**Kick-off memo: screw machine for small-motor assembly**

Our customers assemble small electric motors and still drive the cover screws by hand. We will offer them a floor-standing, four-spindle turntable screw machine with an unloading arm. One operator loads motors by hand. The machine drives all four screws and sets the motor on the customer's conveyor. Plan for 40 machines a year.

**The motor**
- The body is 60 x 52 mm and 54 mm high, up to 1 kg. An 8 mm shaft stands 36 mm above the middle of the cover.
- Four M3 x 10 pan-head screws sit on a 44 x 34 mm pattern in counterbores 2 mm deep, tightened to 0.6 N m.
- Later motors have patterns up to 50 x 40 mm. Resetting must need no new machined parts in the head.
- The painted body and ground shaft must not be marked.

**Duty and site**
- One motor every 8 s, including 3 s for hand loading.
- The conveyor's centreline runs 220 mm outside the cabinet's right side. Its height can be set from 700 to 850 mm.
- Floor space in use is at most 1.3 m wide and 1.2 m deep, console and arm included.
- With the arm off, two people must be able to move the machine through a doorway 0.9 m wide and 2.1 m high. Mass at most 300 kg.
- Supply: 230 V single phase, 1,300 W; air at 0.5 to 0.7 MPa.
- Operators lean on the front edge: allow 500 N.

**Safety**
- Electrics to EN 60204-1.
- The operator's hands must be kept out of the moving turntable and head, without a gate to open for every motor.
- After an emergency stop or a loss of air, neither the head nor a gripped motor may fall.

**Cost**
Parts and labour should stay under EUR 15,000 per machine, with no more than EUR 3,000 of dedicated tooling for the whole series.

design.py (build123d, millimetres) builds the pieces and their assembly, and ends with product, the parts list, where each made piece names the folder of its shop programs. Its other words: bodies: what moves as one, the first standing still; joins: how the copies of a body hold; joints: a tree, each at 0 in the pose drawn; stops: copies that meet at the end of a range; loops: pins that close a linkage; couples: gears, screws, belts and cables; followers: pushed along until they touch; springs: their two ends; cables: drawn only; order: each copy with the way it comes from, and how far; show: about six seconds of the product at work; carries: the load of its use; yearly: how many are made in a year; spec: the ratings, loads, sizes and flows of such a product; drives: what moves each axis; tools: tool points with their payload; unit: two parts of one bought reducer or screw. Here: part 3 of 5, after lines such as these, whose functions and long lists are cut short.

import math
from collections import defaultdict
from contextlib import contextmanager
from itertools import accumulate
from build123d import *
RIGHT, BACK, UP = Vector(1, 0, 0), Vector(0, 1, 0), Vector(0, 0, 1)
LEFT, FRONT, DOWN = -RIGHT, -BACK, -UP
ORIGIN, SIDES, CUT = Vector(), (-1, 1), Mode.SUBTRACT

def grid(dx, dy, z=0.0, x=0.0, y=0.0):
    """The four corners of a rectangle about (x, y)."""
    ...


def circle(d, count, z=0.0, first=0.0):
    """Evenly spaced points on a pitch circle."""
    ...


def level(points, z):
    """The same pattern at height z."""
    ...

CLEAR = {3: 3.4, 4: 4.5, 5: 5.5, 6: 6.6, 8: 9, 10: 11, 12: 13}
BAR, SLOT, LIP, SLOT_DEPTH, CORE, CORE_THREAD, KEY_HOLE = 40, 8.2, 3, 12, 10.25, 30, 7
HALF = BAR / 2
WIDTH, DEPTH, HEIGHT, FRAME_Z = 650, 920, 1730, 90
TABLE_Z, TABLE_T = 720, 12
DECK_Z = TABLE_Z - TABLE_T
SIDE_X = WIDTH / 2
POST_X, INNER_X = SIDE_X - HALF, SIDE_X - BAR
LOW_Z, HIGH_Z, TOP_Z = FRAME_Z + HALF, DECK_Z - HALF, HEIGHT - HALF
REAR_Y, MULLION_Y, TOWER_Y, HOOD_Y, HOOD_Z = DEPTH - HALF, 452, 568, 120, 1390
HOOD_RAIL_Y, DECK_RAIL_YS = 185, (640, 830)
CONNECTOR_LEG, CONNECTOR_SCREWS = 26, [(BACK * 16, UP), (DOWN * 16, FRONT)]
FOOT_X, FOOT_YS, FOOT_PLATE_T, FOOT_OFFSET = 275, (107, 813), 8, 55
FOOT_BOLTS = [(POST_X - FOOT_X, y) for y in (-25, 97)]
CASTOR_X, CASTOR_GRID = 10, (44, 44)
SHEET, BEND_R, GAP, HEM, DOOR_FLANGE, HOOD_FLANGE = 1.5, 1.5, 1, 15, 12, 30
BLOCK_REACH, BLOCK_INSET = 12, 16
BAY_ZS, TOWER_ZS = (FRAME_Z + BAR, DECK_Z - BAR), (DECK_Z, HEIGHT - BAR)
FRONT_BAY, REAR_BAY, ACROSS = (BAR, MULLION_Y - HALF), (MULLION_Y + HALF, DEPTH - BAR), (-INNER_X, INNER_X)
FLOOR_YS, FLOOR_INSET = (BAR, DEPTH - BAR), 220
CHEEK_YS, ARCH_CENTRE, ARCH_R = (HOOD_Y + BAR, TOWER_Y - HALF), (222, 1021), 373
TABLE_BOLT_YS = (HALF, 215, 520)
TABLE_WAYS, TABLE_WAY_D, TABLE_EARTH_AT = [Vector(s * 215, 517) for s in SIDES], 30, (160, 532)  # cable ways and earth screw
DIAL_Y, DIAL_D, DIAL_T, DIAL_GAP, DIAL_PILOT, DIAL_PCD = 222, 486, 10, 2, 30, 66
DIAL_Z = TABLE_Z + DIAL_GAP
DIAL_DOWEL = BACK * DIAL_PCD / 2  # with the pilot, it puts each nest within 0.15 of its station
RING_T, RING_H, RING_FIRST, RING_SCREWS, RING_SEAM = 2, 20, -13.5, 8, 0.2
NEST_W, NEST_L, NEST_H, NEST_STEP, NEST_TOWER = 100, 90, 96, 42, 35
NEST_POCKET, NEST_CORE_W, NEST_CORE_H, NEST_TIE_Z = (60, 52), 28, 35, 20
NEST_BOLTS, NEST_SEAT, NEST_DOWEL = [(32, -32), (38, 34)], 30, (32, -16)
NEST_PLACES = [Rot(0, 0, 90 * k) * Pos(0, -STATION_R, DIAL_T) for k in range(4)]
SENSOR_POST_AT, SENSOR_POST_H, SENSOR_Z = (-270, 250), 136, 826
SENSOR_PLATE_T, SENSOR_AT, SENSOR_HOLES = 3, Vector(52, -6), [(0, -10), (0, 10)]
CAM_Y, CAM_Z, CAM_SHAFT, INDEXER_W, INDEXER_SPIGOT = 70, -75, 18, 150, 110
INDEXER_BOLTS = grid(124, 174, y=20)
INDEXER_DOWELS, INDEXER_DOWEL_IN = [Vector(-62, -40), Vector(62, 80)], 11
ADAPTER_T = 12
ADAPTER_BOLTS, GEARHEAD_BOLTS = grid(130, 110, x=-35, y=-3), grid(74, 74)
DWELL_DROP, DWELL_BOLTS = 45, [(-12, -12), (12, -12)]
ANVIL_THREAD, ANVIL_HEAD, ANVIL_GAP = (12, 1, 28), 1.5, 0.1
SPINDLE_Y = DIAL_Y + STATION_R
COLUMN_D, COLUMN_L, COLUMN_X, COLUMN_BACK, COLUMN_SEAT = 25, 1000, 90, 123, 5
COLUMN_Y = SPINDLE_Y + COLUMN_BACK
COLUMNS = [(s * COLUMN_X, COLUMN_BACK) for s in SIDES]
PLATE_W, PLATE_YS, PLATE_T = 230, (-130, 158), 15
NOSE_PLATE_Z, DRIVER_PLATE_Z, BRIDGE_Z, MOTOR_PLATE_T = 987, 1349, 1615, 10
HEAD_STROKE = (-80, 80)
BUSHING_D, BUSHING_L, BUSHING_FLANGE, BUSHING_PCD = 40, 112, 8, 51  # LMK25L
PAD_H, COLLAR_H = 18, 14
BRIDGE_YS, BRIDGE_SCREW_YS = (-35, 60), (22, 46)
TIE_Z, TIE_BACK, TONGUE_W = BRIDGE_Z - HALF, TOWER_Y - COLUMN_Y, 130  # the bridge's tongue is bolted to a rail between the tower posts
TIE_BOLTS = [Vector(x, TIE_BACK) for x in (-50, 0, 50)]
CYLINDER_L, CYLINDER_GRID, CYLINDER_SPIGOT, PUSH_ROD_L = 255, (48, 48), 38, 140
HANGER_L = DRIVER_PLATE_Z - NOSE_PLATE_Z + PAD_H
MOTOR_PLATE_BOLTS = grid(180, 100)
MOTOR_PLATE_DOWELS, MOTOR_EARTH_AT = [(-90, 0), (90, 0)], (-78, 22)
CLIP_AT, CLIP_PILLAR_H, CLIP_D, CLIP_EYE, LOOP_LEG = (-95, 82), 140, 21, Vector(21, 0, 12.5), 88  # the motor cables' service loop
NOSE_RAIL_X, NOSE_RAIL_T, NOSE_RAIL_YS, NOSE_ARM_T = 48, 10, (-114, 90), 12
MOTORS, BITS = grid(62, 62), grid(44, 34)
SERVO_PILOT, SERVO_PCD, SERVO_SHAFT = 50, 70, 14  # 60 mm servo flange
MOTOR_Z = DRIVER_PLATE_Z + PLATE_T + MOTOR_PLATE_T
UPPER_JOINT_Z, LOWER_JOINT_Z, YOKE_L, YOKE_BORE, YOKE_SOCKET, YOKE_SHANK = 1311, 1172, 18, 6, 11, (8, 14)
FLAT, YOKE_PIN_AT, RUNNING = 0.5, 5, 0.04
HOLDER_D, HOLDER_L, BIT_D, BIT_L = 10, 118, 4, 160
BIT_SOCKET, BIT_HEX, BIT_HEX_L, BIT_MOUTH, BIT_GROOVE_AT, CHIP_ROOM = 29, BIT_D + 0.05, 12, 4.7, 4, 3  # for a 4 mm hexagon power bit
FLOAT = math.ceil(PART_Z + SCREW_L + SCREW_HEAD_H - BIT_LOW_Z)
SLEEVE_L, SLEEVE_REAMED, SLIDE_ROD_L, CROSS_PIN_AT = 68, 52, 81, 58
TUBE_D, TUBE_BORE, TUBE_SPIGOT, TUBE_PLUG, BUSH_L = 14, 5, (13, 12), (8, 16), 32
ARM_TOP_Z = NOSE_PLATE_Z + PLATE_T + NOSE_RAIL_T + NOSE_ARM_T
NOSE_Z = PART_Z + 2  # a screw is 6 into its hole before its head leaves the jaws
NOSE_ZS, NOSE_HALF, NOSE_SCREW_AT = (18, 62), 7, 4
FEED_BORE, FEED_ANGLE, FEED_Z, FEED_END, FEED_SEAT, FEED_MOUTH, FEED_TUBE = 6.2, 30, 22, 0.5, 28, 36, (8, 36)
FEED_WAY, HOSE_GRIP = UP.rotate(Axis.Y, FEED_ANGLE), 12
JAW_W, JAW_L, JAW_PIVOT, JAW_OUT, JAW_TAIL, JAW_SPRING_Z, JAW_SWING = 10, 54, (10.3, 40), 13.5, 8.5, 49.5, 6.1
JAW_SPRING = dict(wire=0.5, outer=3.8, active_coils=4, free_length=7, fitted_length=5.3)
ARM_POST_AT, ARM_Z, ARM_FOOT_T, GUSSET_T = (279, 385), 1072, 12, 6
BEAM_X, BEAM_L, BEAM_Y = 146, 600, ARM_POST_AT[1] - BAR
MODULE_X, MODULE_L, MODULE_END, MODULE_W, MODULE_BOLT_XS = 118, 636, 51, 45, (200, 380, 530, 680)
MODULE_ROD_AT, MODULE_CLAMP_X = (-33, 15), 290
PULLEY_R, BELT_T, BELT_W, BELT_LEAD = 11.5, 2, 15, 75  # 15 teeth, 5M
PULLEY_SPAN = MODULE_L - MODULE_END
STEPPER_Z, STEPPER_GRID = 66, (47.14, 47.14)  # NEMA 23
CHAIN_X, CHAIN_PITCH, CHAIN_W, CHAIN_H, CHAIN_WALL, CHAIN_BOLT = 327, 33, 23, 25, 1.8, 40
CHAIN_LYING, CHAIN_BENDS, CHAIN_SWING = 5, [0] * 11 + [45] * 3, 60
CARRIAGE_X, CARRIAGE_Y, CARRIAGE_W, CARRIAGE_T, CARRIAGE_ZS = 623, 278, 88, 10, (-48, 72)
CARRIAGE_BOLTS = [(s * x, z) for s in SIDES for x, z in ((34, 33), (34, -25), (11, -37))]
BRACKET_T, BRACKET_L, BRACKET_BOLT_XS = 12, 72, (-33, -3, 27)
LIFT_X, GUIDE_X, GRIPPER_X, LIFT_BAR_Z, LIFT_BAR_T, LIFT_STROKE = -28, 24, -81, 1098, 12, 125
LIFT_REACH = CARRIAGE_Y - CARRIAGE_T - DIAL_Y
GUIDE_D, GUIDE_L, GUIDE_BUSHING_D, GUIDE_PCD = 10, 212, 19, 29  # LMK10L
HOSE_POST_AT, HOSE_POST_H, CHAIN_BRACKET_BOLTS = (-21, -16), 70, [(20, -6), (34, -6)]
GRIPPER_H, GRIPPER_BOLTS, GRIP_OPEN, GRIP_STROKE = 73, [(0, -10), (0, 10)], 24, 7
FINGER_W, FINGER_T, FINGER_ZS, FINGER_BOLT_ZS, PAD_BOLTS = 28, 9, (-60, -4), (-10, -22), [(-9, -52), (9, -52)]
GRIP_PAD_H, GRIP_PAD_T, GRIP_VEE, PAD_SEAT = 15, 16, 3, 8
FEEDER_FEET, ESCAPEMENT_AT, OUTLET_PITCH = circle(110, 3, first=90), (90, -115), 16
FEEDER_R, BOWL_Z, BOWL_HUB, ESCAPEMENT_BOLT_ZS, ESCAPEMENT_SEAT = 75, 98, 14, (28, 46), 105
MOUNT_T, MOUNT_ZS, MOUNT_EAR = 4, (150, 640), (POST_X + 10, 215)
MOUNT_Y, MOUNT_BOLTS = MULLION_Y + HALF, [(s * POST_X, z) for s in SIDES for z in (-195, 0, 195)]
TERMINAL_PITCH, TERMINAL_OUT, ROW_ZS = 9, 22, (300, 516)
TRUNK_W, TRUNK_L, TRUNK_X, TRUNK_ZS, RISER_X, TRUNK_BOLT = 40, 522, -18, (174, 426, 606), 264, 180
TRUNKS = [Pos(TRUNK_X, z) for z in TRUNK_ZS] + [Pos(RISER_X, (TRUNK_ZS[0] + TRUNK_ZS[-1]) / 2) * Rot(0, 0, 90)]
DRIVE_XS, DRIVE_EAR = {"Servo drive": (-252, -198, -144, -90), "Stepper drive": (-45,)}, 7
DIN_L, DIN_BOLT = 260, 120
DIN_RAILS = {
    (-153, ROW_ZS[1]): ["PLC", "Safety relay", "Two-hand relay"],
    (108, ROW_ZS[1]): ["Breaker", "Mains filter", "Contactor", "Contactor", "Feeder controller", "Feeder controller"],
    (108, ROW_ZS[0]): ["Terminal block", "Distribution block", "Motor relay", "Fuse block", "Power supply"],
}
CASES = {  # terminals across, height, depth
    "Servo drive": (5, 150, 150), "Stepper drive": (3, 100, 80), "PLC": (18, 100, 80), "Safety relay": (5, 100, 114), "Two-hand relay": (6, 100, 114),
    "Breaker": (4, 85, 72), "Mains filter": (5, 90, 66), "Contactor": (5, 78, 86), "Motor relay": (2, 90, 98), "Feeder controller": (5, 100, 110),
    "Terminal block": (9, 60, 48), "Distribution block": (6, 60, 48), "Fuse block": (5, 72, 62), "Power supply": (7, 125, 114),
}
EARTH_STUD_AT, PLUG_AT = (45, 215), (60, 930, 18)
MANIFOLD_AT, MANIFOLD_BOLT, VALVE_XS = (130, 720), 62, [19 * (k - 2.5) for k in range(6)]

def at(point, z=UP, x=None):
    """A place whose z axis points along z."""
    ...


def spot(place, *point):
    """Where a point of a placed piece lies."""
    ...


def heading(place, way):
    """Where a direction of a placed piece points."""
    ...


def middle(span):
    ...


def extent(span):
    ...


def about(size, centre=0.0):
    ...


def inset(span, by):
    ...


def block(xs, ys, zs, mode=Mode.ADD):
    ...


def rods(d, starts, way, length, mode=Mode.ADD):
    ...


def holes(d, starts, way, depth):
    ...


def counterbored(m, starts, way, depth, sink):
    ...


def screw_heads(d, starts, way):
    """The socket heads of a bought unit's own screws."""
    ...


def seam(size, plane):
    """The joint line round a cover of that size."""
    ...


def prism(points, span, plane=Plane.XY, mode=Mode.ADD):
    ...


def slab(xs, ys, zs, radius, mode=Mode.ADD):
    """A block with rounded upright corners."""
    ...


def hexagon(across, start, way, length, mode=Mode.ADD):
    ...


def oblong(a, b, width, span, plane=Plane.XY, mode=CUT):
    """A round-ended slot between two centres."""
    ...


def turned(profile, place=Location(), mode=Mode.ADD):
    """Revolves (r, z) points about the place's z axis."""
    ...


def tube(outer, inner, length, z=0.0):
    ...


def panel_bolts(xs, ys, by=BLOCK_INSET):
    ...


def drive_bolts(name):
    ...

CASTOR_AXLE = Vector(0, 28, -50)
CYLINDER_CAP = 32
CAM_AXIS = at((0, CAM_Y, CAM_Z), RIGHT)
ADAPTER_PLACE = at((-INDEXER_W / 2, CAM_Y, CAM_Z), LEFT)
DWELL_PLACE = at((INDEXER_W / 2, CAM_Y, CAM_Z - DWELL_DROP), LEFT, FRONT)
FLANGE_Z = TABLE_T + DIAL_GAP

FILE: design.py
def make_indexer_cam():
    half = [(32.4, 26), (26.2, 13)]
    with BuildPart() as p:
        turned([(0, -165), (8.99, -165), (8.99, -77), (12.48, -77), (12.48, -50), (16, -50), (16, -26), *[(r, -z) for r, z in half], (24.3, 0), *half[::-1],
                (16, 26), (16, 50), (12.48, 50), (12.48, 89), (8.99, 89), (8.99, 105), (0, 105)])
        block((6, 11.5), about(6), (-160, -95))
    return p.part


def make_gearmotor():
    with BuildPart() as p:
        slab((-60, 45), about(90), (0, 80), 5)
        block((-75, -60), about(90), (0, 90))
        turned([(0, 0), (44, 0), (44, 95), (42, 95), (42, 140, 6), (0, 140)], at((-75, 0, 45), LEFT))
        block((-150, -95), (40, 68), (22, 68))
        holes(35.05, [ORIGIN], UP, 80)
        holes(60.2, [UP * 29.95], UP, 20.1)
        holes(CLEAR[6], GEARHEAD_BOLTS, UP, 80)
    return p.part


def make_gearmotor_shaft():
    with BuildPart() as p:
        rods(60, [UP * 30], UP, 20)
        tube(35, CAM_SHAFT, 78, 1)
        block((6, 11.8), about(6), (0, 80), CUT)
    return p.part


SERVO_L, SERVO_FLANGE = 100, 7


def make_servo_motor():
    with BuildPart() as p:
        slab(about(60), about(60), (0, 76), 4)
        for corner in grid(60, 60):
            slab(about(21, corner.X), about(21, corner.Y), (SERVO_FLANGE, 76), 5, CUT)
        rods(56, [UP * 76], UP, SERVO_L - 76)
        rods(12, [(s * 10, 0, SERVO_L) for s in SIDES], UP, 8)
        rods(SERVO_PILOT - 0.02, [ORIGIN], DOWN, 3)
        holes(CLEAR[4], circle(SERVO_PCD, 4, first=45), UP, SERVO_FLANGE)
        holes(SERVO_SHAFT + 0.05, [DOWN * 3], UP, 92)
        holes(31, [UP * 17.95], UP, 46.1)
    return p.part


def make_servo_rotor():
    with BuildPart() as p:
        rods(SERVO_SHAFT, [DOWN * 30], UP, 118)
        rods(30, [UP * 18], UP, 46)
    return p.part


def make_clamp_coupling():
    with BuildPart() as p:
        tube(30, YOKE_SHANK[0], 40)
        holes(SERVO_SHAFT, [UP * 15], UP, 25)
        block((0, 15), about(1.2), (0, 40), CUT)
        for z in (7, 20, 33):
            rods(4, [(10.5, -6, z)], BACK, 12)
            holes(8, [(10.5, 5, z)], BACK, 12)
            holes(4, [(10.5, -7, z)], FRONT, 8)
    return p.part


def yoke():
    """Origin at the joint's centre; the ears hold the cross along x."""
    rods(12, [DOWN * 3], UP, YOKE_L + 3)
    block(about(7.2), about(14), (-3, 6), CUT)
    for s in SIDES:
        block(about(14), (s * 2.6, s * 7), (-3, 6), CUT)
    holes(3, [LEFT * 6], RIGHT, 12)


def make_shank_yoke():
    d, length = YOKE_SHANK
    with BuildPart() as p:
        yoke()
        rods(d - 0.02, [UP * YOKE_L], UP, length)
        holes(3, [(0, -d / 2, YOKE_L + YOKE_PIN_AT)], BACK, d)
    return p.part


def make_hub_yoke():
    with BuildPart() as p:
        yoke()
        holes(YOKE_BORE, [UP * YOKE_L], DOWN, YOKE_SOCKET)
        holes(2, [(-6, 0, YOKE_L - YOKE_PIN_AT)], RIGHT, 12)
    return p.part


def make_joint_cross():
    with BuildPart() as p:
        block(about(7.1), about(7.1), about(5))
        for way in (RIGHT, BACK):
            rods(2.96, [way * -5.7], way, 11.4)
    return p.part


def make_bit():
    shank_z, groove = BIT_L - BIT_SOCKET - 3, about(3.2, BIT_L - BIT_GROOVE_AT)
    with BuildPart() as p:
        turned([(0, 0), (0.4, 0), (1.5, 2.2), (1.5, 58), (1.95, 60), (1.95, shank_z), (0, shank_z)])
        hexagon(BIT_D, UP * shank_z, UP, BIT_L - shank_z)
        turned([(BIT_D / 2 - FLAT, groove[0]), (BIT_D, groove[0]), (BIT_D, groove[1]), (BIT_D / 2 - FLAT, groove[1])], mode=CUT)
    return p.part


def make_ball_bushing(bore, d, length, side, thick, pcd, m):
    """Origin on the flange's seating face."""
    with BuildPart() as p:
        slab(about(side), about(side), (0, thick), side / 10)
        rods(d - 0.02, [ORIGIN], DOWN, length - thick)
        holes(bore, [UP * thick], DOWN, length)
        counterbored(m, circle(pcd, 4, thick, 45), DOWN, thick, m)
    return p.part


COLLAR_SCREW = Vector(17.5, -5, COLLAR_H / 2)


def make_clamp_collar():
    with BuildPart() as p:
        tube(46, COLUMN_D, COLLAR_H)
        block((0, 24), about(1.6), (0, COLLAR_H), CUT)
        holes(5, [COLLAR_SCREW], BACK, 24)
        holes(CLEAR[5], [COLLAR_SCREW], BACK, 5)
        holes(9, [COLLAR_SCREW], FRONT, 16)
    return p.part


# The belt module has its origin on the beam's face, at the idler end.
PULLEY_AT = Vector(MODULE_END / 2, -MODULE_W / 2)


def make_module_rail():
    (y, z), xs = MODULE_ROD_AT, (MODULE_END, MODULE_L - MODULE_END)
    half = [(0, 22), (-10, 22), (-10, 17), (y, 17)]
    with BuildPart() as p:
        prism(half + [(u, -v) for u, v in half[::-1]], xs, Plane.YZ)
        block(xs, (-27, -8), about(24), CUT)
        holes(8, [(0, y, s * z) for s in SIDES], RIGHT, MODULE_L)
        holes(5, [(x - MODULE_X, 0) for x in MODULE_BOLT_XS], FRONT, 8)
    return p.part


def make_pulley_housing():
    """Origin at the pulley's centre; the belt leaves toward -x."""
    with BuildPart() as p:
        slab(about(MODULE_END), about(MODULE_W), about(44), 2)
        block((-MODULE_END / 2, 16), about(31), about(20), CUT)
        holes(16, [DOWN * 15], UP, 30)
        holes(9, [ORIGIN], UP, 22)
        seam((MODULE_W, 44), Plane.YZ.offset(MODULE_END / 2 - 5))
        screw_heads(6, [(MODULE_END / 2, c.X, c.Y) for c in grid(34, 33)], RIGHT)
    return p.part


def make_pulley(shaft):
    with BuildPart() as p:
        rods(2 * PULLEY_R, [DOWN * 9], UP, 18)
        rods(10, [DOWN * 9.95], UP, 19.9)
        rods(7.98, [DOWN * 14.5], UP, 14.5 + shaft)
    return p.part


def make_belt():  # 5M toothed belt
    with BuildPart() as p:
        oblong((0, 0), (PULLEY_SPAN, 0), 2 * (PULLEY_R + BELT_T), about(BELT_W), mode=Mode.ADD)
        oblong((0, 0), (PULLEY_SPAN, 0), 2 * PULLEY_R, about(BELT_W))
    return p.part


SLIDER_FACE = CARRIAGE_Y - BEAM_Y + HALF


def make_slider():
    (y, z), run = MODULE_ROD_AT, PULLEY_AT.Y - PULLEY_R
    with BuildPart() as p:
        prism([(c.X, c.Y, 4) for c in (grid(CARRIAGE_W, 96)[k] for k in (0, 1, 3, 2))], (22, -SLIDER_FACE), Plane.XZ)
        block(about(CARRIAGE_W), (y - 4.5, 0), about(34.6), CUT)
        block(about(50), (y - 5, run + 0.7), about(BELT_W + 4))
        block(about(50), (run - BELT_T, run), about(BELT_W), CUT)
        holes(8.06, [(-CARRIAGE_W / 2, y, s * z) for s in SIDES], RIGHT, CARRIAGE_W)
        holes(5, [(u, SLIDER_FACE, v) for u, v in CARRIAGE_BOLTS], BACK, 10)
    return p.part


def make_module_clamp():
    with BuildPart() as p:
        block(about(65), (-10, 0), (22, 32))
        holes(6, [(s * 23, -10, 27) for s in SIDES], BACK, 2)
    return p.part


def make_motor_bracket():
    with BuildPart() as p:
        block(about(MODULE_END), about(MODULE_W), (22, STEPPER_Z - 7))
        slab(about(57), about(57), (STEPPER_Z - 7, STEPPER_Z), 3)
        block(about(37), about(MODULE_W), (27, STEPPER_Z - 7), CUT)
        holes(12, [UP * 22], UP, 5)
        holes(38.15, [UP * STEPPER_Z], DOWN, 7)
        holes(4, grid(*STEPPER_GRID, STEPPER_Z), DOWN, 7)
    return p.part


def make_jaw_coupling():
    with BuildPart() as p:
        tube(25, 8, 30)
        for k, way in enumerate(circle(2, 4)):
            with Locations(at(way * 12.5 + UP * (11 + 8 * (k % 2)), way, UP)):
                Box(1.2, 18, 8, mode=CUT)
            with Locations(at(way.rotate(Axis.Z, 45) * 12.5 + UP * 15, way.rotate(Axis.Z, 45), UP)):
                Box(9, 2, 3, mode=CUT)
        holes(6, [(8, -5, z) for z in (5, 25)], FRONT, 10)
    return p.part


def make_stepper_motor():
    with BuildPart() as p:
        slab(about(57), about(57), (0, 84), 4)
        for corner in grid(57, 57):
            slab(about(19, corner.X), about(19, corner.Y), (5, 84), 4, CUT)
        for z in (17, 73):
            seam((57, 57), Plane.XY.offset(z))
        block((28, 36), about(22), (58, 80))
        rods(38.1, [ORIGIN], DOWN, 1.6)
        holes(CLEAR[4], grid(*STEPPER_GRID), UP, 5)
        holes(8.05, [DOWN * 2], UP, 72)
        holes(29, [UP * 11.95], UP, 42.1)
    return p.part


def make_stepper_rotor():
    with BuildPart() as p:
        rods(8, [DOWN * 20], UP, 89)
        rods(28, [UP * 12], UP, 42)
    return p.part


def chain_cheeks(x, toward, outer):
    y, r = CHAIN_W / 2 - (0 if outer else CHAIN_WALL + 0.2), CHAIN_H / 2
    for s in SIDES:
        rods(CHAIN_H, [(x, s * y)], FRONT * s, CHAIN_WALL)
        block((x, x + toward * (r + 2)), (s * y, s * (y - CHAIN_WALL)), (-r, r))
        if outer:
            holes(6.2, [(x, s * y)], FRONT * s, CHAIN_WALL)
        else:
            rods(6, [(x, s * y)], BACK * s, CHAIN_WALL - 0.4)


CHAIN_ROOM = about(CHAIN_W - 4 * CHAIN_WALL - 0.4)


def make_chain_link():
    waist = (CHAIN_H / 2 + 0.5, CHAIN_PITCH - CHAIN_H / 2 - 0.5)
    with BuildPart() as p:
        block(waist, about(CHAIN_W), about(CHAIN_H))
        block(waist, CHAIN_ROOM, about(CHAIN_H - 2 * CHAIN_WALL), CUT)
        chain_cheeks(0, 1, True)
        chain_cheeks(CHAIN_PITCH, -1, False)
    return p.part


def make_chain_end(outer):
    r, tip = CHAIN_H / 2, -CHAIN_BOLT - 10
    with BuildPart() as p:
        prism([(tip, -r), (-r - 0.5, -r), (-r - 0.5, r), (-32, 0), (tip, 0)], about(CHAIN_W), Plane.XZ)
        block((tip, 0), CHAIN_ROOM, (2 - r, r), CUT)
        chain_cheeks(0, -1, outer)
        holes(CLEAR[6], [(-CHAIN_BOLT, 0, -r)], UP, 2)
    return p.part


TO_ESCAPEMENT = Vector(ESCAPEMENT_AT).normalized()
ESCAPEMENT_TAPS = [TO_ESCAPEMENT * FEEDER_R + UP * z for z in ESCAPEMENT_BOLT_ZS]


def make_feeder_drive():
    with BuildPart() as p:
        rods(25, FEEDER_FEET, UP, 10)
        turned([(0, 10), (FEEDER_R, 10), (FEEDER_R, 92, 4), (40, 92), (40, BOWL_Z), (0, BOWL_Z)])
        holes(6, FEEDER_FEET, UP, 12)
        holes(6, ESCAPEMENT_TAPS, -TO_ESCAPEMENT, 14)
        holes(8, [UP * BOWL_Z], DOWN, 16)
    return p.part


def make_feeder_bowl():
    steps = [(74, 102), (74, 122), (82, 122), (82, 140), (90, 140), (90, 158), (98, 158), (98, 170)]
    hub = BOWL_Z + BOWL_HUB
    with BuildPart() as p:
        turned([(0, BOWL_Z), (76, BOWL_Z), *[(r + 2, z - 2) for r, z in steps[1:-1]], (100, 170), *steps[::-1], (10, hub), (0, hub)])
        holes(CLEAR[8], [UP * BOWL_Z], UP, BOWL_HUB)
    return p.part


def make_escapement():
    """Straight track, notched rotor with its stepper, and two outlets; the bowl's axis is at the origin, the rotor toward +x."""
    x = Vector(ESCAPEMENT_AT).length
    with BuildPart() as p:
        prism([(FEEDER_R, 20), (114, 20), (114, 138), (x, 138), (x, 158), (102, 158), (102, 54), (FEEDER_R, 54)], about(16), Plane.XZ)
        holes(CLEAR[6], [(FEEDER_R, 0, z) for z in ESCAPEMENT_BOLT_ZS], RIGHT, ESCAPEMENT_SEAT - FEEDER_R)
        holes(11, [(ESCAPEMENT_SEAT, 0, z) for z in ESCAPEMENT_BOLT_ZS], RIGHT, 9)
        block((102, x), about(3.4), (146, 158), CUT)
        slab(about(48, x), about(48), (118, 160), 3)
        slab(about(42, x), about(42), (160, 194), 5)
        rods(10, [(x, s * OUTLET_PITCH / 2, 118) for s in SIDES], DOWN, 18)
        holes(FEED_BORE, [(x, s * OUTLET_PITCH / 2, 100) for s in SIDES], UP, 40)
    return p.part


# ---------------------------------------------------------------- places, in the order of assembly

PLACES, BODIES, JOINS, JOINTS, STOPS, LOOPS, SPRINGS, DRIVES = defaultdict(list), defaultdict(list, frame=[]), [], [], [], [], [], []
BENCH, STRAPS = [[]], {}
# Every thread on the dial, head, spindles, carriage and feeders is set with medium threadlocker.


def copy_of(name, place, on="frame"):
    PLACES[name].append(place)
    BODIES[on].append(copy := f"{name}-{len(PLACES[name])}")
    return copy


def step(copies, *moves, **words):
    """One step of the order; the moves lead from the place outward."""
    way = {"path": list(moves)} if len(moves) > 1 else {"from": moves[0].normalized(), "travel": moves[0].length} if moves else {}
    BENCH[-1].append({"put": copies, **way, **words})
    return copies


def fit(name, place, *moves, on="frame", **words):
    return step([copy_of(name, place, on)], *moves, **words)[0]


def fit_all(name, place, points, travel=40, on="frame", beyond=()):
    """Screws, nuts or washers at points of a place, each coming in along its z axis."""
    return step([copy_of(name, place * Pos(Vector(p)), on) for p in points], heading(place, UP) * travel, *beyond)


def fit_unit(parts, *moves):
    """The parts (name, place, body) of one bought unit."""
    return step([copy_of(*part) for part in parts], *moves)


@contextmanager
def aside(name, *moves):
    """A group that is built on the bench and then brought in."""
    BENCH.append([])
    yield
    steps = BENCH.pop()
    BENCH[-1].append({"group": name, "steps": steps})
    step(["@" + name], *moves)


def joint(name, kind, on, moves, point, axis, span=None, **words):
    JOINTS.append({"name": name, "type": kind, "on": on, "moves": moves, "at": Vector(point), "axis": axis, **({"range": span} if span else {}), **words})


FLIP = Rot(180, 0, 0)


def up(z):
    return Pos(0, 0, z)


def twist_in(name, place, angle=90):
    """Drops a hammer foot into the slot and gives it a quarter turn."""
    return fit(name, place, heading(place, UP) * 30, turn={"at": place.position, "axis": heading(place, UP), "angle": angle})


def slot_mounted(name, place, thickness, screw="Cap screw M6x12"):
    twist_in("Hammer nut", place)
    copy = fit(name, place, heading(place, UP) * 60)
    fit_all(screw, place * up(thickness), [ORIGIN])
    return copy


def rail(name, place, length, *moves, cores=(0,), at_start=True):
    """A profile with its connecting screws, whose heads slide into the slots of its neighbours."""
    with aside(f"{name.lower()} {len(PLACES[name]) + 1}", *moves):
        fit(name, place)
        for end in [place * up(-LIP) * FLIP] * at_start + [place * up(length + LIP)]:
            fit_all("Connecting screw", end, [(x, 0) for x in cores])


def cross_rail(y, z, *moves):
    rail("Cross rail", at((-INNER_X, y, z), RIGHT), extent(ACROSS), *moves)


def build_frame():
    along = DEPTH - 2 * BAR
    cross_rail(DECK_RAIL_YS[0], HIGH_Z)
    for x in (-POST_X, POST_X):
        rail("High side rail", at((x, BAR, HIGH_Z), BACK), along, FRONT * DEPTH)
    cross_rail(DECK_RAIL_YS[1], HIGH_Z, BACK * 200)
    for x in (-POST_X, POST_X):
        rail("Mullion", Pos(x, MULLION_Y, BAY_ZS[0]), extent(BAY_ZS), BACK * 600)
        rail("Low side rail", at((x, BAR, LOW_Z), BACK), along, FRONT * DEPTH)
        rail("Tower post", Pos(x, TOWER_Y, DECK_Z), extent(TOWER_ZS), BACK * 500)
    cross_rail(TOWER_Y, TIE_Z, UP * 200)
    for x in (-POST_X, POST_X):
        rail("Top side rail", at((x, CHEEK_YS[0], TOP_Z), BACK), DEPTH - BAR - CHEEK_YS[0], FRONT * DEPTH, at_start=False)
        for y in TABLE_BOLT_YS[:0:-1]:
            fit("Slot nut", Pos(x, y, DECK_Z), FRONT * (y + 20))
        for y in sorted((c + s * v for c, s in zip(FOOT_YS, (1, -1)) for _, v in FOOT_BOLTS), reverse=True):
            fit("Slot nut", at((x, y, FRAME_Z), DOWN), FRONT * (y + 20))
    cross_rail(HOOD_RAIL_Y, TOP_Z, FRONT * 200)
    for s in SIDES:
        fit("Front post", Pos(s * POST_X, HALF, FRAME_Z), DOWN * 700)
        fit("Reducing bush", Pos(s * POST_X, HALF, DECK_Z - 12), UP * 40)
        fit("Rear post", Pos(s * POST_X, REAR_Y, FRAME_Z), UP * HEIGHT)
        corner = Pos(s * POST_X, CHEEK_YS[0], HEIGHT - BAR)
        in_rail, in_corner = (corner * at(start + way * (SLOT_DEPTH - 10), -way) for start, way in CONNECTOR_SCREWS)
        fit("Inside connector", corner, FRONT * 60)
        fit_all("Set screw M6x10", in_rail, [ORIGIN])
        fit("Hood corner", Pos(s * POST_X, HOOD_Y + HALF, HOOD_Z) * Rot(0, 0, 45 * s - 45), UP * 400)
        fit_all("Set screw M6x10", in_corner, [ORIGIN])
    for y, z in ((HALF, LOW_Z), (REAR_Y, HIGH_Z), (REAR_Y, LOW_Z)):
        cross_rail(y, z, DOWN * z)
    cross_rail(REAR_Y, TOP_Z, UP * 100)
    rail("Front rail", at((-INNER_X, HALF, DECK_Z - BAR), RIGHT, UP), extent(ACROSS), UP * 150, cores=(-HALF, HALF))
    under = FRAME_Z - FOOT_PLATE_T
    for s in SIDES:
        for y, k in zip(FOOT_YS, (1, -1)):
            plate = at((s * FOOT_X, y, FRAME_Z - FOOT_PLATE_T / 2), UP * s * k, RIGHT * s)
            foot, castor = level([spot(plate, 0, -FOOT_OFFSET), spot(plate, CASTOR_X, FOOT_OFFSET)], under)
            fit("Foot plate", plate, DOWN * 60)
            for bolt in level([spot(plate, b) for b in FOOT_BOLTS], under):
                fit_all("Washer M8", at(bolt, DOWN), [ORIGIN])
                fit_all("Cap screw M8x20", at(bolt, DOWN), [UP * 1.6])
            fit_unit([("Castor fork", Pos(castor)), ("Castor wheel", at(castor + CASTOR_AXLE, RIGHT))], DOWN * 100)
            for side in SIDES:
                fit_all("Cap screw M6x10", at(castor, DOWN), [b for b in grid(*CASTOR_GRID, 3) if b.X * side > 0], 15, beyond=[RIGHT * side * 20, DOWN * 80])
            with aside(f"foot {len(PLACES['Foot plate'])}", DOWN * 130):
                fit("Levelling foot", Pos(foot.X, foot.Y))
                fit("Nut M16", at(foot, DOWN), UP * 70)


def face(side, xs, zs):
    """The middle of an opening in the frame's outside, seen from that side."""
    point = (side.X * SIDE_X, middle(xs)) if side.X else (middle(xs), DEPTH * (side.Y > 0))
    return at((*point, middle(zs)), side, UP.cross(side))


def panel_blocks(place, bolts):
    for b in bolts:
        s = math.copysign(1, b.X)
        seat = place * at((b.X + s * BLOCK_REACH, b.Y, -HALF), LEFT * s, UP)
        twist_in("Panel block", seat, math.copysign(90, -s * b.Y))


@contextmanager
def panel(name, place, xs, ys, *moves, by=BLOCK_INSET):
    """A panel on four blocks; what it carries is fitted to it on the bench."""
    bolts = panel_bolts(xs, ys, by)
    panel_blocks(place, bolts)
    with aside(name.lower(), *(moves or [heading(place, UP) * 200])):
        yield fit(name, place)
    fit_all("Button screw M5x10", place, bolts)


MOUNT = at((0, MOUNT_Y, 0), FRONT)

def build_electrics():
    floor = Pos(0, middle(FLOOR_YS), BAY_ZS[0])
    with panel("Floor pan", floor, ACROSS, FLOOR_YS, UP * 100, FRONT * 1000, by=FLOOR_INSET):
        manifold = Pos(*MANIFOLD_AT, BAY_ZS[0])
        fit("Valve manifold", manifold, UP * 80)
        fit_all("Button screw M5x10", manifold * up(-SHEET) * FLIP, [(s * MANIFOLD_BOLT, 0) for s in SIDES])
    plate = MOUNT * Pos(0, middle(MOUNT_ZS))
    for bolt in MOUNT_BOLTS:
        twist_in("Hammer nut", plate * FLIP * Pos(*bolt))
    with aside("mounting plate", BACK * 170, LEFT * 700):
        fit("Mounting plate", plate)
        for place in TRUNKS:
            name, lid = ("Wiring riser", "Riser lid") if place == TRUNKS[-1] else ("Wiring trunk", "Trunk lid")
            channel = fit(name, MOUNT * place, FRONT * 60)
            fit_all("Cap screw M4x6", MOUNT * place * up(1.5), [(s * TRUNK_BOLT, 0) for s in SIDES], 60)
            JOINS.append([fit(lid, MOUNT * place * up(TRUNK_W), FRONT * 8), channel, "snap"])
        fit("Earth lug", MOUNT * Pos(*EARTH_STUD_AT) * Rot(0, 0, 90), FRONT * 60)
        fit_all("Cap screw M5x10", MOUNT * up(1), [EARTH_STUD_AT], 60)
        fit_all("Nut M5", MOUNT * Pos(*EARTH_STUD_AT) * FLIP, [UP * MOUNT_T])
        for point, names in DIN_RAILS.items():
            carrier = fit("DIN rail", MOUNT * Pos(*point), FRONT * 140)
            fit_all("Cap screw M4x6", MOUNT * Pos(*point, 1), [(s * DIN_BOLT, 0) for s in SIDES], 140)
            edges = [0, *accumulate(CASES[name][0] * TERMINAL_PITCH for name in names)]
            for name, span in zip(names, zip(edges, edges[1:])):
                JOINS.append([fit(name, MOUNT * Pos(*point) * Pos(middle(span) - edges[-1] / 2, 0), FRONT * 140), carrier, "snap"])
        for name, xs in DRIVE_XS.items():
            for x in xs:
                fit(name, MOUNT * Pos(x, ROW_ZS[0]), FRONT * 200)
                fit_all("Cap screw M4x8", MOUNT * Pos(x, ROW_ZS[0], 3), drive_bolts(name), 200)
    fit_all("Cap screw M6x12", plate * FLIP * up(MOUNT_T), MOUNT_BOLTS)


INDEXER = Pos(0, DIAL_Y, DECK_Z)
GEARMOTOR = INDEXER * ADAPTER_PLACE * up(ADAPTER_T)
SENSOR_PLATE = at((SENSOR_POST_AT[0], SENSOR_POST_AT[1] - BAR, SENSOR_Z), FRONT)


def build_table():
    with aside("table", UP * 220, FRONT * 800):
        table = fit("Table", up(TABLE_Z))
        fit("Anvil", Pos(0, SPINDLE_Y, DIAL_Z - ANVIL_GAP - ANVIL_HEAD), UP * 40)
        fit("Thin nut M12", Pos(0, SPINDLE_Y, DECK_Z) * FLIP, DOWN * 40)
        JOINS.extend([bush, table, "snap"] for bush in fit_all("Table bush", up(TABLE_Z), TABLE_WAYS))
        lug = at((*TABLE_EARTH_AT, DECK_Z), DOWN, FRONT)
        fit("Earth lug", lug, DOWN * 40)
        fit_all("Cap screw M5x10", lug, [UP])
        with aside("indexer", DOWN * 200):
            cam = INDEXER * CAM_AXIS
            case, turret, *_ = fit_unit([
                ("Indexer case", INDEXER), ("Indexer turret", INDEXER, "dial"), ("Indexer cam", cam, "cam"), ("Turret seal", INDEXER * up(-1)),
                ("Turret bearing", INDEXER * up(-42)), ("Turret foot bearing", INDEXER * up(-128)), ("Cam bearing", cam * up(50)), ("Cam bearing", cam * up(-65))])
            JOINS.extend([dowel, case, "press"] for dowel in fit_all("Dowel 6x20", INDEXER * up(-INDEXER_DOWEL_IN), INDEXER_DOWELS))
            JOINS.append([fit("Dowel 6x20", INDEXER * Pos(DIAL_DOWEL) * up(FLANGE_Z - INDEXER_DOWEL_IN), UP * 40, on="dial"), turret, "press"])
            fit("Adapter plate", INDEXER * ADAPTER_PLACE, LEFT * 120)
            fit_all("Cap screw M8x20", GEARMOTOR, ADAPTER_BOLTS)
            fit_unit([("Gearmotor", GEARMOTOR), ("Gearmotor shaft", GEARMOTOR, "cam")], LEFT * 120)
            fit_all("Cap screw M6x90", GEARMOTOR * up(80), GEARHEAD_BOLTS, 110)
            flag = INDEXER * at(spot(CAM_AXIS, 0, 0, 89), RIGHT, DOWN)
            fit("Dwell flag", flag, RIGHT * 40, on="cam")
            fit_all("Set screw M6x10", flag * at((-CAM_SHAFT / 2 - 10, 0, 6), LEFT), [ORIGIN], on="cam")
            bracket = INDEXER * DWELL_PLACE
            with aside("dwell switch", RIGHT * 60):
                fit("Dwell bracket", bracket)
                fit("Proximity switch", bracket * at(DOWN * 20, BACK), DOWN * 40)
                fit("Thin nut M12", bracket * at(DOWN * 20, BACK), UP * 40)
            fit_all("Cap screw M5x10", bracket * Rot(0, 180, 0) * up(SHEET), DWELL_BOLTS)
        fit_all("Cap screw M8x14", INDEXER * up(TABLE_T - 8), INDEXER_BOLTS)
        post = at((*SENSOR_POST_AT, TABLE_Z), UP, BACK)
        upright = fit("Sensor post", post, UP * 60)
        fit_all("Cap screw M12x35", post * up(-TABLE_T) * FLIP, [(s * HALF, 0) for s in SIDES], 60)
        JOINS.append([fit("End cap", post * up(SENSOR_POST_H), UP * 30), upright, "press"])
    fit_all("Cap screw M8x14", up(TABLE_Z - 8), [(s * POST_X, y) for s in SIDES for y in TABLE_BOLT_YS])


def build_dial():
    dial = Pos(0, DIAL_Y, DIAL_Z)
    with aside("dial", UP * 160, FRONT * 700):
        plate = fit("Dial", dial, on="dial")
        fit("Guard ring", dial * Rot(0, 0, RING_FIRST + 135 + 180 / RING_SCREWS), UP * 50, on="dial")
        for way in circle(2, RING_SCREWS, first=RING_FIRST):
            fit_all("Button screw M4x10", dial * at(way * (DIAL_D / 2 + RING_T) + UP * DIAL_T / 2, way), [ORIGIN], on="dial")
        for k, nest in enumerate(NEST_PLACES):
            halves = [dial * nest * Rot(0, 0, turn) for turn in (0, 180)]
            for half in halves:
                JOINS.append([fit("Dowel 5x16", half * Pos(*NEST_DOWEL, -8), UP * 40, on="dial"), plate, "press"])
            with aside(f"nest {k + 1}", UP * 120):
                fit("Nest core", dial * nest, on="dial")
                for half in halves:
                    fit("Nest block", half, heading(half, RIGHT) * 60, on="dial")
                    fit_all("Cap screw M5x40", half * at((NEST_W / 2 - 6, 0, NEST_TIE_Z), RIGHT), [ORIGIN], 60, "dial")
            for half in halves:
                fit_all("Washer M6", half * up(NEST_SEAT), NEST_BOLTS, 120, "dial")
                fit_all("Cap screw M6x40", half * up(NEST_SEAT + 1.6), NEST_BOLTS, 120, "dial")
    fit_all("Washer M8", dial, circle(DIAL_PCD, 6, DIAL_T), 140, "dial")
    fit_all("Cap screw M8x25", dial, circle(DIAL_PCD, 6, DIAL_T + 1.6), 140, "dial")
    slot_mounted("Sensor plate", SENSOR_PLATE, SENSOR_PLATE_T)
    sensor = SENSOR_PLATE * Pos(SENSOR_AT) * up(SENSOR_PLATE_T)  # set to 60: a part is 35 away, an empty nest's far wall 87
    fit("Photo sensor", sensor, FRONT * 40)
    fit_all("Cap screw M3x14", sensor * up(11), SENSOR_HOLES)


HEAD_AT = Pos(0, SPINDLE_Y)
NOSES = [HEAD_AT * Pos(b.X, b.Y, NOSE_Z) * Rot(0, 0, math.degrees(math.atan2(m.Y, m.X))) for b, m in zip(BITS, MOTORS)]
FRAME_CLIP = at((CLIP_AT[0], TOWER_Y, TIE_Z - HALF), DOWN, BACK)
HEAD_CLIP = HEAD_AT * at((*CLIP_AT, DRIVER_PLATE_Z + PLATE_T + CLIP_PILLAR_H), UP, FRONT)


def collars(z, columns):
    for (x, y), column in zip(COLUMNS, columns):
        place = HEAD_AT * Pos(x, y, z)
        with aside(f"collar {len(PLACES['Clamp collar']) + 1}", UP * (HEIGHT + 50 - z)):
            JOINS.append([fit("Clamp collar", place), column, "clamp"])
            fit_all("Cap screw M5x16", place * at(COLLAR_SCREW, FRONT), [ORIGIN])


def ball_bushings(z, way, on):
    for x, y in COLUMNS:
        place = HEAD_AT * at((x, y, z), way)
        fit("Column bushing", place, way * 130, on=on)
        fit_all("Cap screw M5x16", place, circle(BUSHING_PCD, 4, BUSHING_FLANGE - 5, 45), on=on)


def build_nose(k):
    nose, bit, n = NOSES[k], BITS[k], k + 1
    sx, sy = math.copysign(1, bit.X), math.copysign(1, bit.Y)
    arm = HEAD_AT * at((bit.X, bit.Y, ARM_TOP_Z - NOSE_ARM_T / 2), DOWN * sx * sy, RIGHT * sx)
    with aside(f"guide {n}", UP * 220):
        guide = fit("Guide tube", nose * up(NOSE_ZS[1] - TUBE_PLUG[1]), on="nose")
        JOINS.append([fit("Guide bush", nose * up(ARM_TOP_Z - NOSE_Z), UP * 40, on="nose"), guide, "press"])
        fit("Nose arm", arm, DOWN * 180, on="nose")
        fit_all("Cap screw M4x8", arm * at(FRONT * (TUBE_D / 2 + 8), FRONT), [ORIGIN], on="nose")
    bolt = HEAD_AT * Pos(sx * NOSE_RAIL_X, bit.Y)
    fit_all("Washer M5", bolt, [UP * ARM_TOP_Z], on="nose")
    fit_all("Cap screw M5x30", bolt, [UP * (ARM_TOP_Z + 1)], 50, "nose")
    for name, z in (("Washer M5", 0), ("Nut M5", 1)):
        fit_all(name, bolt * up(NOSE_PLATE_Z + PLATE_T) * FLIP, [UP * z], on="nose")
    with aside(f"nose {n}", DOWN * 100):
        body = fit("Nose body", nose, on="nose")
        feed = nose * at(UP * FEED_Z + FEED_WAY * FEED_SEAT, FEED_WAY)
        spout = fit("Feed tube", feed, heading(feed, UP) * 40, on="nose")
        cuff = fit("Hose sleeve", feed * up(FEED_TUBE[1] - HOSE_GRIP), heading(feed, UP) * 40, on="nose")
        JOINS.extend([[spout, body, "glue"], [cuff, spout, "press"]])  # retaining compound; the sleeve is stretched over tube and hose
        for letter, turn in zip("ab", (0, 180)):
            side, name = nose * Rot(0, 0, turn), f"jaw {n}{letter}"
            seat = side * at((0, NOSE_HALF, JAW_SPRING_Z), BACK)
            spring = fit("Jaw spring", seat, heading(side, BACK) * 30, on="nose")
            jaw = fit("Jaw", side, heading(side, BACK) * 30, on=name)
            JOINS.append([fit("Dowel 2x18", side * at((-9, *JAW_PIVOT), RIGHT), heading(side, LEFT) * 40, on="nose"), body, "press"])
            joint(name, "hinge", "nose", name, spot(side, 0, *JAW_PIVOT), heading(side, RIGHT), (0, JAW_SWING))
            STOPS.extend({"joint": name, "at": end, "between": [jaw, body]} for end in (0, JAW_SWING))
            SPRINGS.append({"copy": spring, "from": ["nose", seat.position], "to": [name, spot(seat, UP * JAW_SPRING["fitted_length"])]})
    fit_all("Set screw M4x4", nose * at((0, TUBE_PLUG[0] / 2 - FLAT + 4, NOSE_ZS[1] - NOSE_SCREW_AT), BACK), [ORIGIN], 20, "nose")


def cross_pin(name, place, hub, shaft, on):
    """A spring pin driven through a hub and its shaft."""
    pin = fit(name, place, heading(place, UP) * 30, on=on)
    JOINS.extend([pin, copy, "press"] for copy in (hub, shaft))


def build_spindle(k, motor, rotor):
    """Coupling, two universal joints in phase, the sprung sliding shaft between them, holder and bit."""
    n = k + 1
    top, low = spot(HEAD_AT, MOTORS[k] + UP * UPPER_JOINT_Z), spot(HEAD_AT, BITS[k] + UP * LOWER_JOINT_Z)
    slant = (top - low).normalized()
    level_pin = UP.cross(slant).normalized()
    steep_pin = slant.cross(level_pin)
    spindle, upper, shaft, floating, lower, bit = (f"{name} {n}" for name in ("spindle", "upper cross", "shaft", "float", "lower cross", "bit"))
    rod_yoke, sleeve_yoke, bit_yoke = at(top, -slant, steep_pin), at(low, slant, steep_pin), at(low, DOWN, level_pin)
    sleeve, holder = sleeve_yoke * up(YOKE_L), at(low + DOWN * (YOKE_L + HOLDER_L), UP, level_pin)
    hub_pin = at((-6, 0, YOKE_L - YOKE_PIN_AT), RIGHT)
    coupling = fit("Clamp coupling", Pos(top + UP * YOKE_L) * Rot(0, 0, (20, 200, 20, -70)[k]), DOWN * 80, on=spindle)
    with aside(f"jointed shaft {n}", DOWN * 40):
        shank_yoke, _, upper_hub = fit_unit([("Shank yoke", at(top, UP, level_pin), spindle), ("Joint cross", at(top, slant, level_pin), upper), ("Hub yoke", rod_yoke, shaft)])
        rod = fit("Slide rod", rod_yoke * up(YOKE_L - YOKE_SOCKET), -slant * 30, on=shaft)
        cross_pin("Spring pin 2x12", rod_yoke * hub_pin, upper_hub, rod, shaft)
        spring = fit("Float spring", rod_yoke * up(YOKE_L), -slant * 90, on=shaft)
        slotted = fit("Slide sleeve", sleeve, -slant * 60, on=floating)
        pin = fit("Dowel 3x22", sleeve * at((-11, 0, CROSS_PIN_AT), RIGHT), steep_pin * 40, on=shaft)
        lower_shank, _, lower_hub = fit_unit([("Shank yoke", sleeve_yoke, floating), ("Joint cross", at(low, slant, level_pin), lower), ("Hub yoke", bit_yoke, bit)], -slant * 30)
        cross_pin("Spring pin 3x14", sleeve * at((0, -7, YOKE_PIN_AT), BACK), slotted, lower_shank, floating)
        socket = fit("Bit holder", holder, DOWN * 30, on=bit)
        cross_pin("Spring pin 2x12", bit_yoke * hub_pin, lower_hub, socket, bit)
        fit("Bit", holder * up(BIT_SOCKET - BIT_L), DOWN * 40, on=bit)
        fit_all("Set screw M3x3", holder * at((0, BIT_D / 2 - FLAT + 3, BIT_SOCKET - BIT_GROOVE_AT), BACK), [ORIGIN], on=bit)
    JOINS.extend([[coupling, rotor, "clamp"], [coupling, shank_yoke, "clamp"], [pin, rod, "press"]])
    SPRINGS.append({"copy": spring, "from": [shaft, spot(rod_yoke, UP * YOKE_L)], "to": [floating, spot(sleeve, UP * SLEEVE_L)]})
    STOPS.extend({"joint": floating, "at": end, "between": [slotted, pin]} for end in (0, FLOAT))
    joint(spindle, "hinge", "head", spindle, top + UP * (MOTOR_Z - UPPER_JOINT_Z), DOWN)
    joint(upper, "hinge", spindle, upper, top, level_pin)
    joint(shaft, "hinge", upper, shaft, top, steep_pin)
    joint(floating, "slide", shaft, floating, spot(sleeve, UP * CROSS_PIN_AT), slant, (0, FLOAT))
    joint(lower, "hinge", floating, lower, low, steep_pin)
    joint(bit, "hinge", lower, bit, low, level_pin)
    LOOPS.extend({"between": ["nose", bit], "type": "slot", "at": spot(holder, UP * z), "axis": way, "along": UP}
                 for z, way in zip(inset((0, BUSH_L - TUBE_SPIGOT[1]), 2), (RIGHT, BACK)))
    DRIVES.append({"joint": spindle, "by": [motor, rotor], "rated": 0.64, "peak": 1.9, "speed": 6000})


def build_head():
    columns = fit_all("Column", HEAD_AT * up(TABLE_Z - COLUMN_SEAT), COLUMNS, 1100)
    fit_all("Cap screw M10x25", HEAD_AT * up(DECK_Z) * Rot(0, 180, 0), COLUMNS, 80, beyond=[BACK * 500])
    pad_z = NOSE_PLATE_Z - BUSHING_FLANGE - PAD_H
    collars(pad_z - COLLAR_H, columns)
    fit_all("Stop pad", HEAD_AT * up(pad_z), COLUMNS, 800)
    with aside("nose plate", UP * 950):
        fit("Nose plate", HEAD_AT * up(NOSE_PLATE_Z), on="nose")
        ball_bushings(NOSE_PLATE_Z, DOWN, "nose")
        for s in SIDES:
            place = HEAD_AT * Pos(s * NOSE_RAIL_X, 0, NOSE_PLATE_Z + PLATE_T)
            fit("Nose rail", place, UP * 40, on="nose")
            fit_all("Washer M6", place, [(0, y, NOSE_RAIL_T) for y in NOSE_RAIL_YS], on="nose")
            fit_all("Cap screw M6x25", place, [(0, y, NOSE_RAIL_T + 1.6) for y in NOSE_RAIL_YS], on="nose")
        for k in range(len(BITS)):
            build_nose(k)
    line = Pos(0, COLUMN_Y)
    spring = fit("Head spring", line * up(NOSE_PLATE_Z + PLATE_T), UP * 800, on="nose")
    SPRINGS.append({"copy": spring, "from": ["nose", spot(line, UP * (NOSE_PLATE_Z + PLATE_T))], "to": ["head", spot(line, UP * DRIVER_PLATE_Z)]})
    with aside("head", UP * 950):
        plate = fit("Driver plate", HEAD_AT * up(DRIVER_PLATE_Z), on="head")
        ball_bushings(DRIVER_PLATE_Z + PLATE_T, UP, "head")
        JOINS.extend([dowel, plate, "press"] for dowel in fit_all("Dowel 4x16", HEAD_AT * up(DRIVER_PLATE_Z + PLATE_T - 9), MOTOR_PLATE_DOWELS, on="head"))
        fit("Motor plate", HEAD_AT * up(DRIVER_PLATE_Z + PLATE_T), UP * 40, on="head")
        fit_all("Cap screw M6x20", HEAD_AT * up(MOTOR_Z), MOTOR_PLATE_BOLTS, on="head")
        for k, point in enumerate(MOTORS):
            place = HEAD_AT * Pos(point + UP * MOTOR_Z)
            motor, rotor = fit_unit([("Servo motor", place, "head"), ("Servo rotor", place, f"spindle {k + 1}")], UP * 160)
            fit_all("Cap screw M4x16", place, circle(SERVO_PCD, 4, SERVO_FLANGE, 45), 130, "head")
            build_spindle(k, motor, rotor)
        lug = HEAD_AT * at((*MOTOR_EARTH_AT, MOTOR_Z), UP, FRONT)
        fit("Earth lug", lug, UP * 40, on="head")
        fit_all("Cap screw M5x10", lug, [UP], on="head")
        fit("Cable pillar", HEAD_CLIP * up(-CLIP_PILLAR_H), UP * 40, on="head")
        fit("Cable clip", HEAD_CLIP, UP * 40, on="head")
        fit_all("Cap screw M6x10", HEAD_CLIP, [UP * 2], on="head")
        fit("Hanger rod", line * up(DRIVER_PLATE_Z - HANGER_L), DOWN * 60, on="head")
        fit("Push rod", line * up(DRIVER_PLATE_Z + PLATE_T), UP * 60, on="head")
    below = line * up(NOSE_PLATE_Z) * FLIP
    for name, z in (("Hanger pad", 0), ("Large washer M8", PAD_H), ("Lock nut M8", PAD_H + 2)):
        fit_all(name, below, [UP * z], 60, "head")
    collars(BRIDGE_Z - COLLAR_H, columns)
    for bolt in TIE_BOLTS:
        twist_in("Hammer nut", line * at(bolt + UP * BRIDGE_Z, UP, BACK))
    with aside("bridge", UP * 300):
        bridge, cylinder = fit("Bridge", line * up(BRIDGE_Z)), line * up(BRIDGE_Z + PLATE_T)
        fit_unit([("Head cylinder", cylinder), ("Head barrel", cylinder * up(CYLINDER_CAP)), ("Head piston", cylinder, "head")], UP * 200)
        fit_all("Cap screw M6x30", line * up(BRIDGE_Z) * FLIP, grid(*CYLINDER_GRID))
    for s, column in zip(SIDES, columns):
        fit_all("Cap screw M6x40", line * at((s * PLATE_W / 2, 0, BRIDGE_Z + PLATE_T / 2), RIGHT * s), [(y, 0) for y in BRIDGE_SCREW_YS], 60)
        JOINS.append([bridge, column, "clamp"])
    for name, z in (("Washer M6", 0), ("Cap screw M6x25", 1.6)):  # tightened with the head up
        fit_all(name, line * up(BRIDGE_Z + PLATE_T + z), TIE_BOLTS)
    slot_mounted("Cable clip", FRAME_CLIP, 2, "Cap screw M6x10")
    joint("head", "slide", "frame", "head", (0, COLUMN_Y, DRIVER_PLATE_Z), UP, HEAD_STROKE)
    joint("nose", "slide", "frame", "nose", (0, COLUMN_Y, NOSE_PLATE_Z), UP, (0, HEAD_STROKE[1]))


MODULE = Pos(MODULE_X, BEAM_Y - HALF, ARM_Z)
IDLER_END, DRIVE_END = MODULE * Pos(PULLEY_AT), MODULE * Pos(PULLEY_AT + RIGHT * PULLEY_SPAN)
BRACKET = Pos(CARRIAGE_X, CARRIAGE_Y - CARRIAGE_T, ARM_Z + CARRIAGE_ZS[1])
LIFT_CYLINDER = BRACKET * Pos(LIFT_X, -LIFT_REACH)
GRIPPER = Pos(CARRIAGE_X + GRIPPER_X, DIAL_Y, LIFT_BAR_Z - GRIPPER_H)
HOME_SWITCH = at((CARRIAGE_X - 15, BEAM_Y, ARM_Z - BAR), DOWN, BACK)  # the slider covers it up to the outer end of its travel


def chain_links():
    """Each link's body and place; the first ones never leave the beam."""
    place = Pos(CHAIN_X, BEAM_Y, ARM_Z + BAR + CHAIN_H / 2)
    for k, bend in enumerate(CHAIN_BENDS):
        place = place * Rot(0, -bend, 0)
        yield "frame" if k < CHAIN_LYING else f"chain link {k + 1}", place
        place = place * Pos(CHAIN_PITCH, 0)


def build_chain():
    links = list(chain_links())
    fixed, moving = links[0][1], Pos(spot(links[-1][1], CHAIN_PITCH, 0))
    bolt = Vector(-CHAIN_BOLT, 0, -CHAIN_H / 2)
    twist_in("Hammer nut", fixed * at(bolt, UP, BACK))
    fit("Chain anchor", fixed, UP * 40)
    fit_all("Cap screw M6x10", fixed, [bolt + UP * 2])
    for body, place in links:
        fit("Chain link", place, on=body, in_place="opened")
    fit("Chain end", moving, on="carriage", in_place="opened")
    fit_all("Cap screw M6x10", moving, [bolt + UP * 2], on="carriage")
    fit_all("Nut M6", moving * Pos(bolt) * FLIP, [UP * SHEET], 10, "carriage", [BACK * 40])
    for (last, _), (body, place), bend in list(zip(links, links[1:], CHAIN_BENDS[1:]))[CHAIN_LYING - 1:]:
        joint(body, "hinge", last, body, place.position, FRONT, (-bend, CHAIN_SWING - bend), limp=True)
    LOOPS.append({"between": [links[-1][0], "carriage"], "at": moving.position, "axis": FRONT})


def build_carriage():
    plate, bar = at((CARRIAGE_X, CARRIAGE_Y, ARM_Z), FRONT), Pos(CARRIAGE_X, DIAL_Y, LIFT_BAR_Z)
    with aside("carriage", FRONT * 200):
        fit("Carriage plate", plate, on="carriage")
        fit("Cylinder bracket", BRACKET, FRONT * 40, on="carriage")
        fit_all("Cap screw M5x20", BRACKET * at((0, CARRIAGE_T, -BRACKET_T / 2), BACK), [(x, 0) for x in BRACKET_BOLT_XS], on="carriage")
        bushing = BRACKET * at((GUIDE_X, -LIFT_REACH, -BRACKET_T), DOWN)
        fit("Guide bushing", bushing, DOWN * 70, on="carriage")
        fit_all("Cap screw M4x12", bushing, circle(GUIDE_PCD, 4, 2, 45), on="carriage")
        fit("Chain bracket", BRACKET * FLIP, UP * 40, on="carriage")
        fit_all("Cap screw M4x12", BRACKET * up(SHEET), CHAIN_BRACKET_BOLTS, on="carriage")
        fit_all("Hose post", BRACKET, [HOSE_POST_AT], on="carriage")
        fit_all("Cap screw M6x80", BRACKET * up(HOSE_POST_H), [HOSE_POST_AT], 100, "carriage")
        fit_unit([("Lift cylinder", LIFT_CYLINDER, "carriage"), ("Lift piston", LIFT_CYLINDER, "lift")], UP * 100)
        fit("Nose nut", LIFT_CYLINDER * at(DOWN * BRACKET_T, DOWN, BACK), DOWN * 60, on="carriage")
    fit_all("Cap screw M5x12", plate * up(CARRIAGE_T - 5.5), CARRIAGE_BOLTS, 25, "carriage")
    fit("Thin nut M10", bar * Pos(LIFT_X, 0, LIFT_BAR_T), DOWN * 40, on="lift")
    with aside("lift bar", DOWN * 240):
        fit("Lift bar", bar, on="lift")
        fit("Guide rod", bar * Pos(GUIDE_X, 0, LIFT_BAR_T), UP * 40, on="lift")
        fit_all("Cap screw M5x20", bar * FLIP, [(GUIDE_X, 0)], on="lift")
        jaws = {"rear finger": GRIPPER, "front finger": GRIPPER * Rot(0, 0, 180)}
        fit_unit([("Gripper", GRIPPER, "lift"), ("Gripper pinion", GRIPPER, "pinion"), *(("Gripper jaw", place, on) for on, place in jaws.items())], DOWN * 40)
        fit_all("Cap screw M5x20", GRIPPER * up(GRIPPER_H + LIFT_BAR_T), GRIPPER_BOLTS, on="lift")
        for on, place in jaws.items():
            finger = place * at(BACK * GRIP_OPEN, BACK, LEFT)
            pad = finger * Pos(0, PAD_BOLTS[0][1]) * Rot(0, 180, 0)
            with aside(on, heading(finger, UP) * 40):
                fit("Finger", finger, on=on)
                fit("Grip pad", pad, heading(pad, UP) * 30, on=on)
                fit_all("Cap screw M3x16", pad * up(PAD_SEAT), [(x, 0) for x, _ in PAD_BOLTS], on=on)
            fit_all("Cap screw M5x12", finger * up(FINGER_T - 5), [(0, z) for z in FINGER_BOLT_ZS], on=on)
            joint(on, "slide", "lift", on, GRIPPER.position, heading(place, FRONT), (0, GRIP_STROKE))
    joint("pinion", "hinge", "lift", "pinion", spot(GRIPPER, UP * 20), UP)
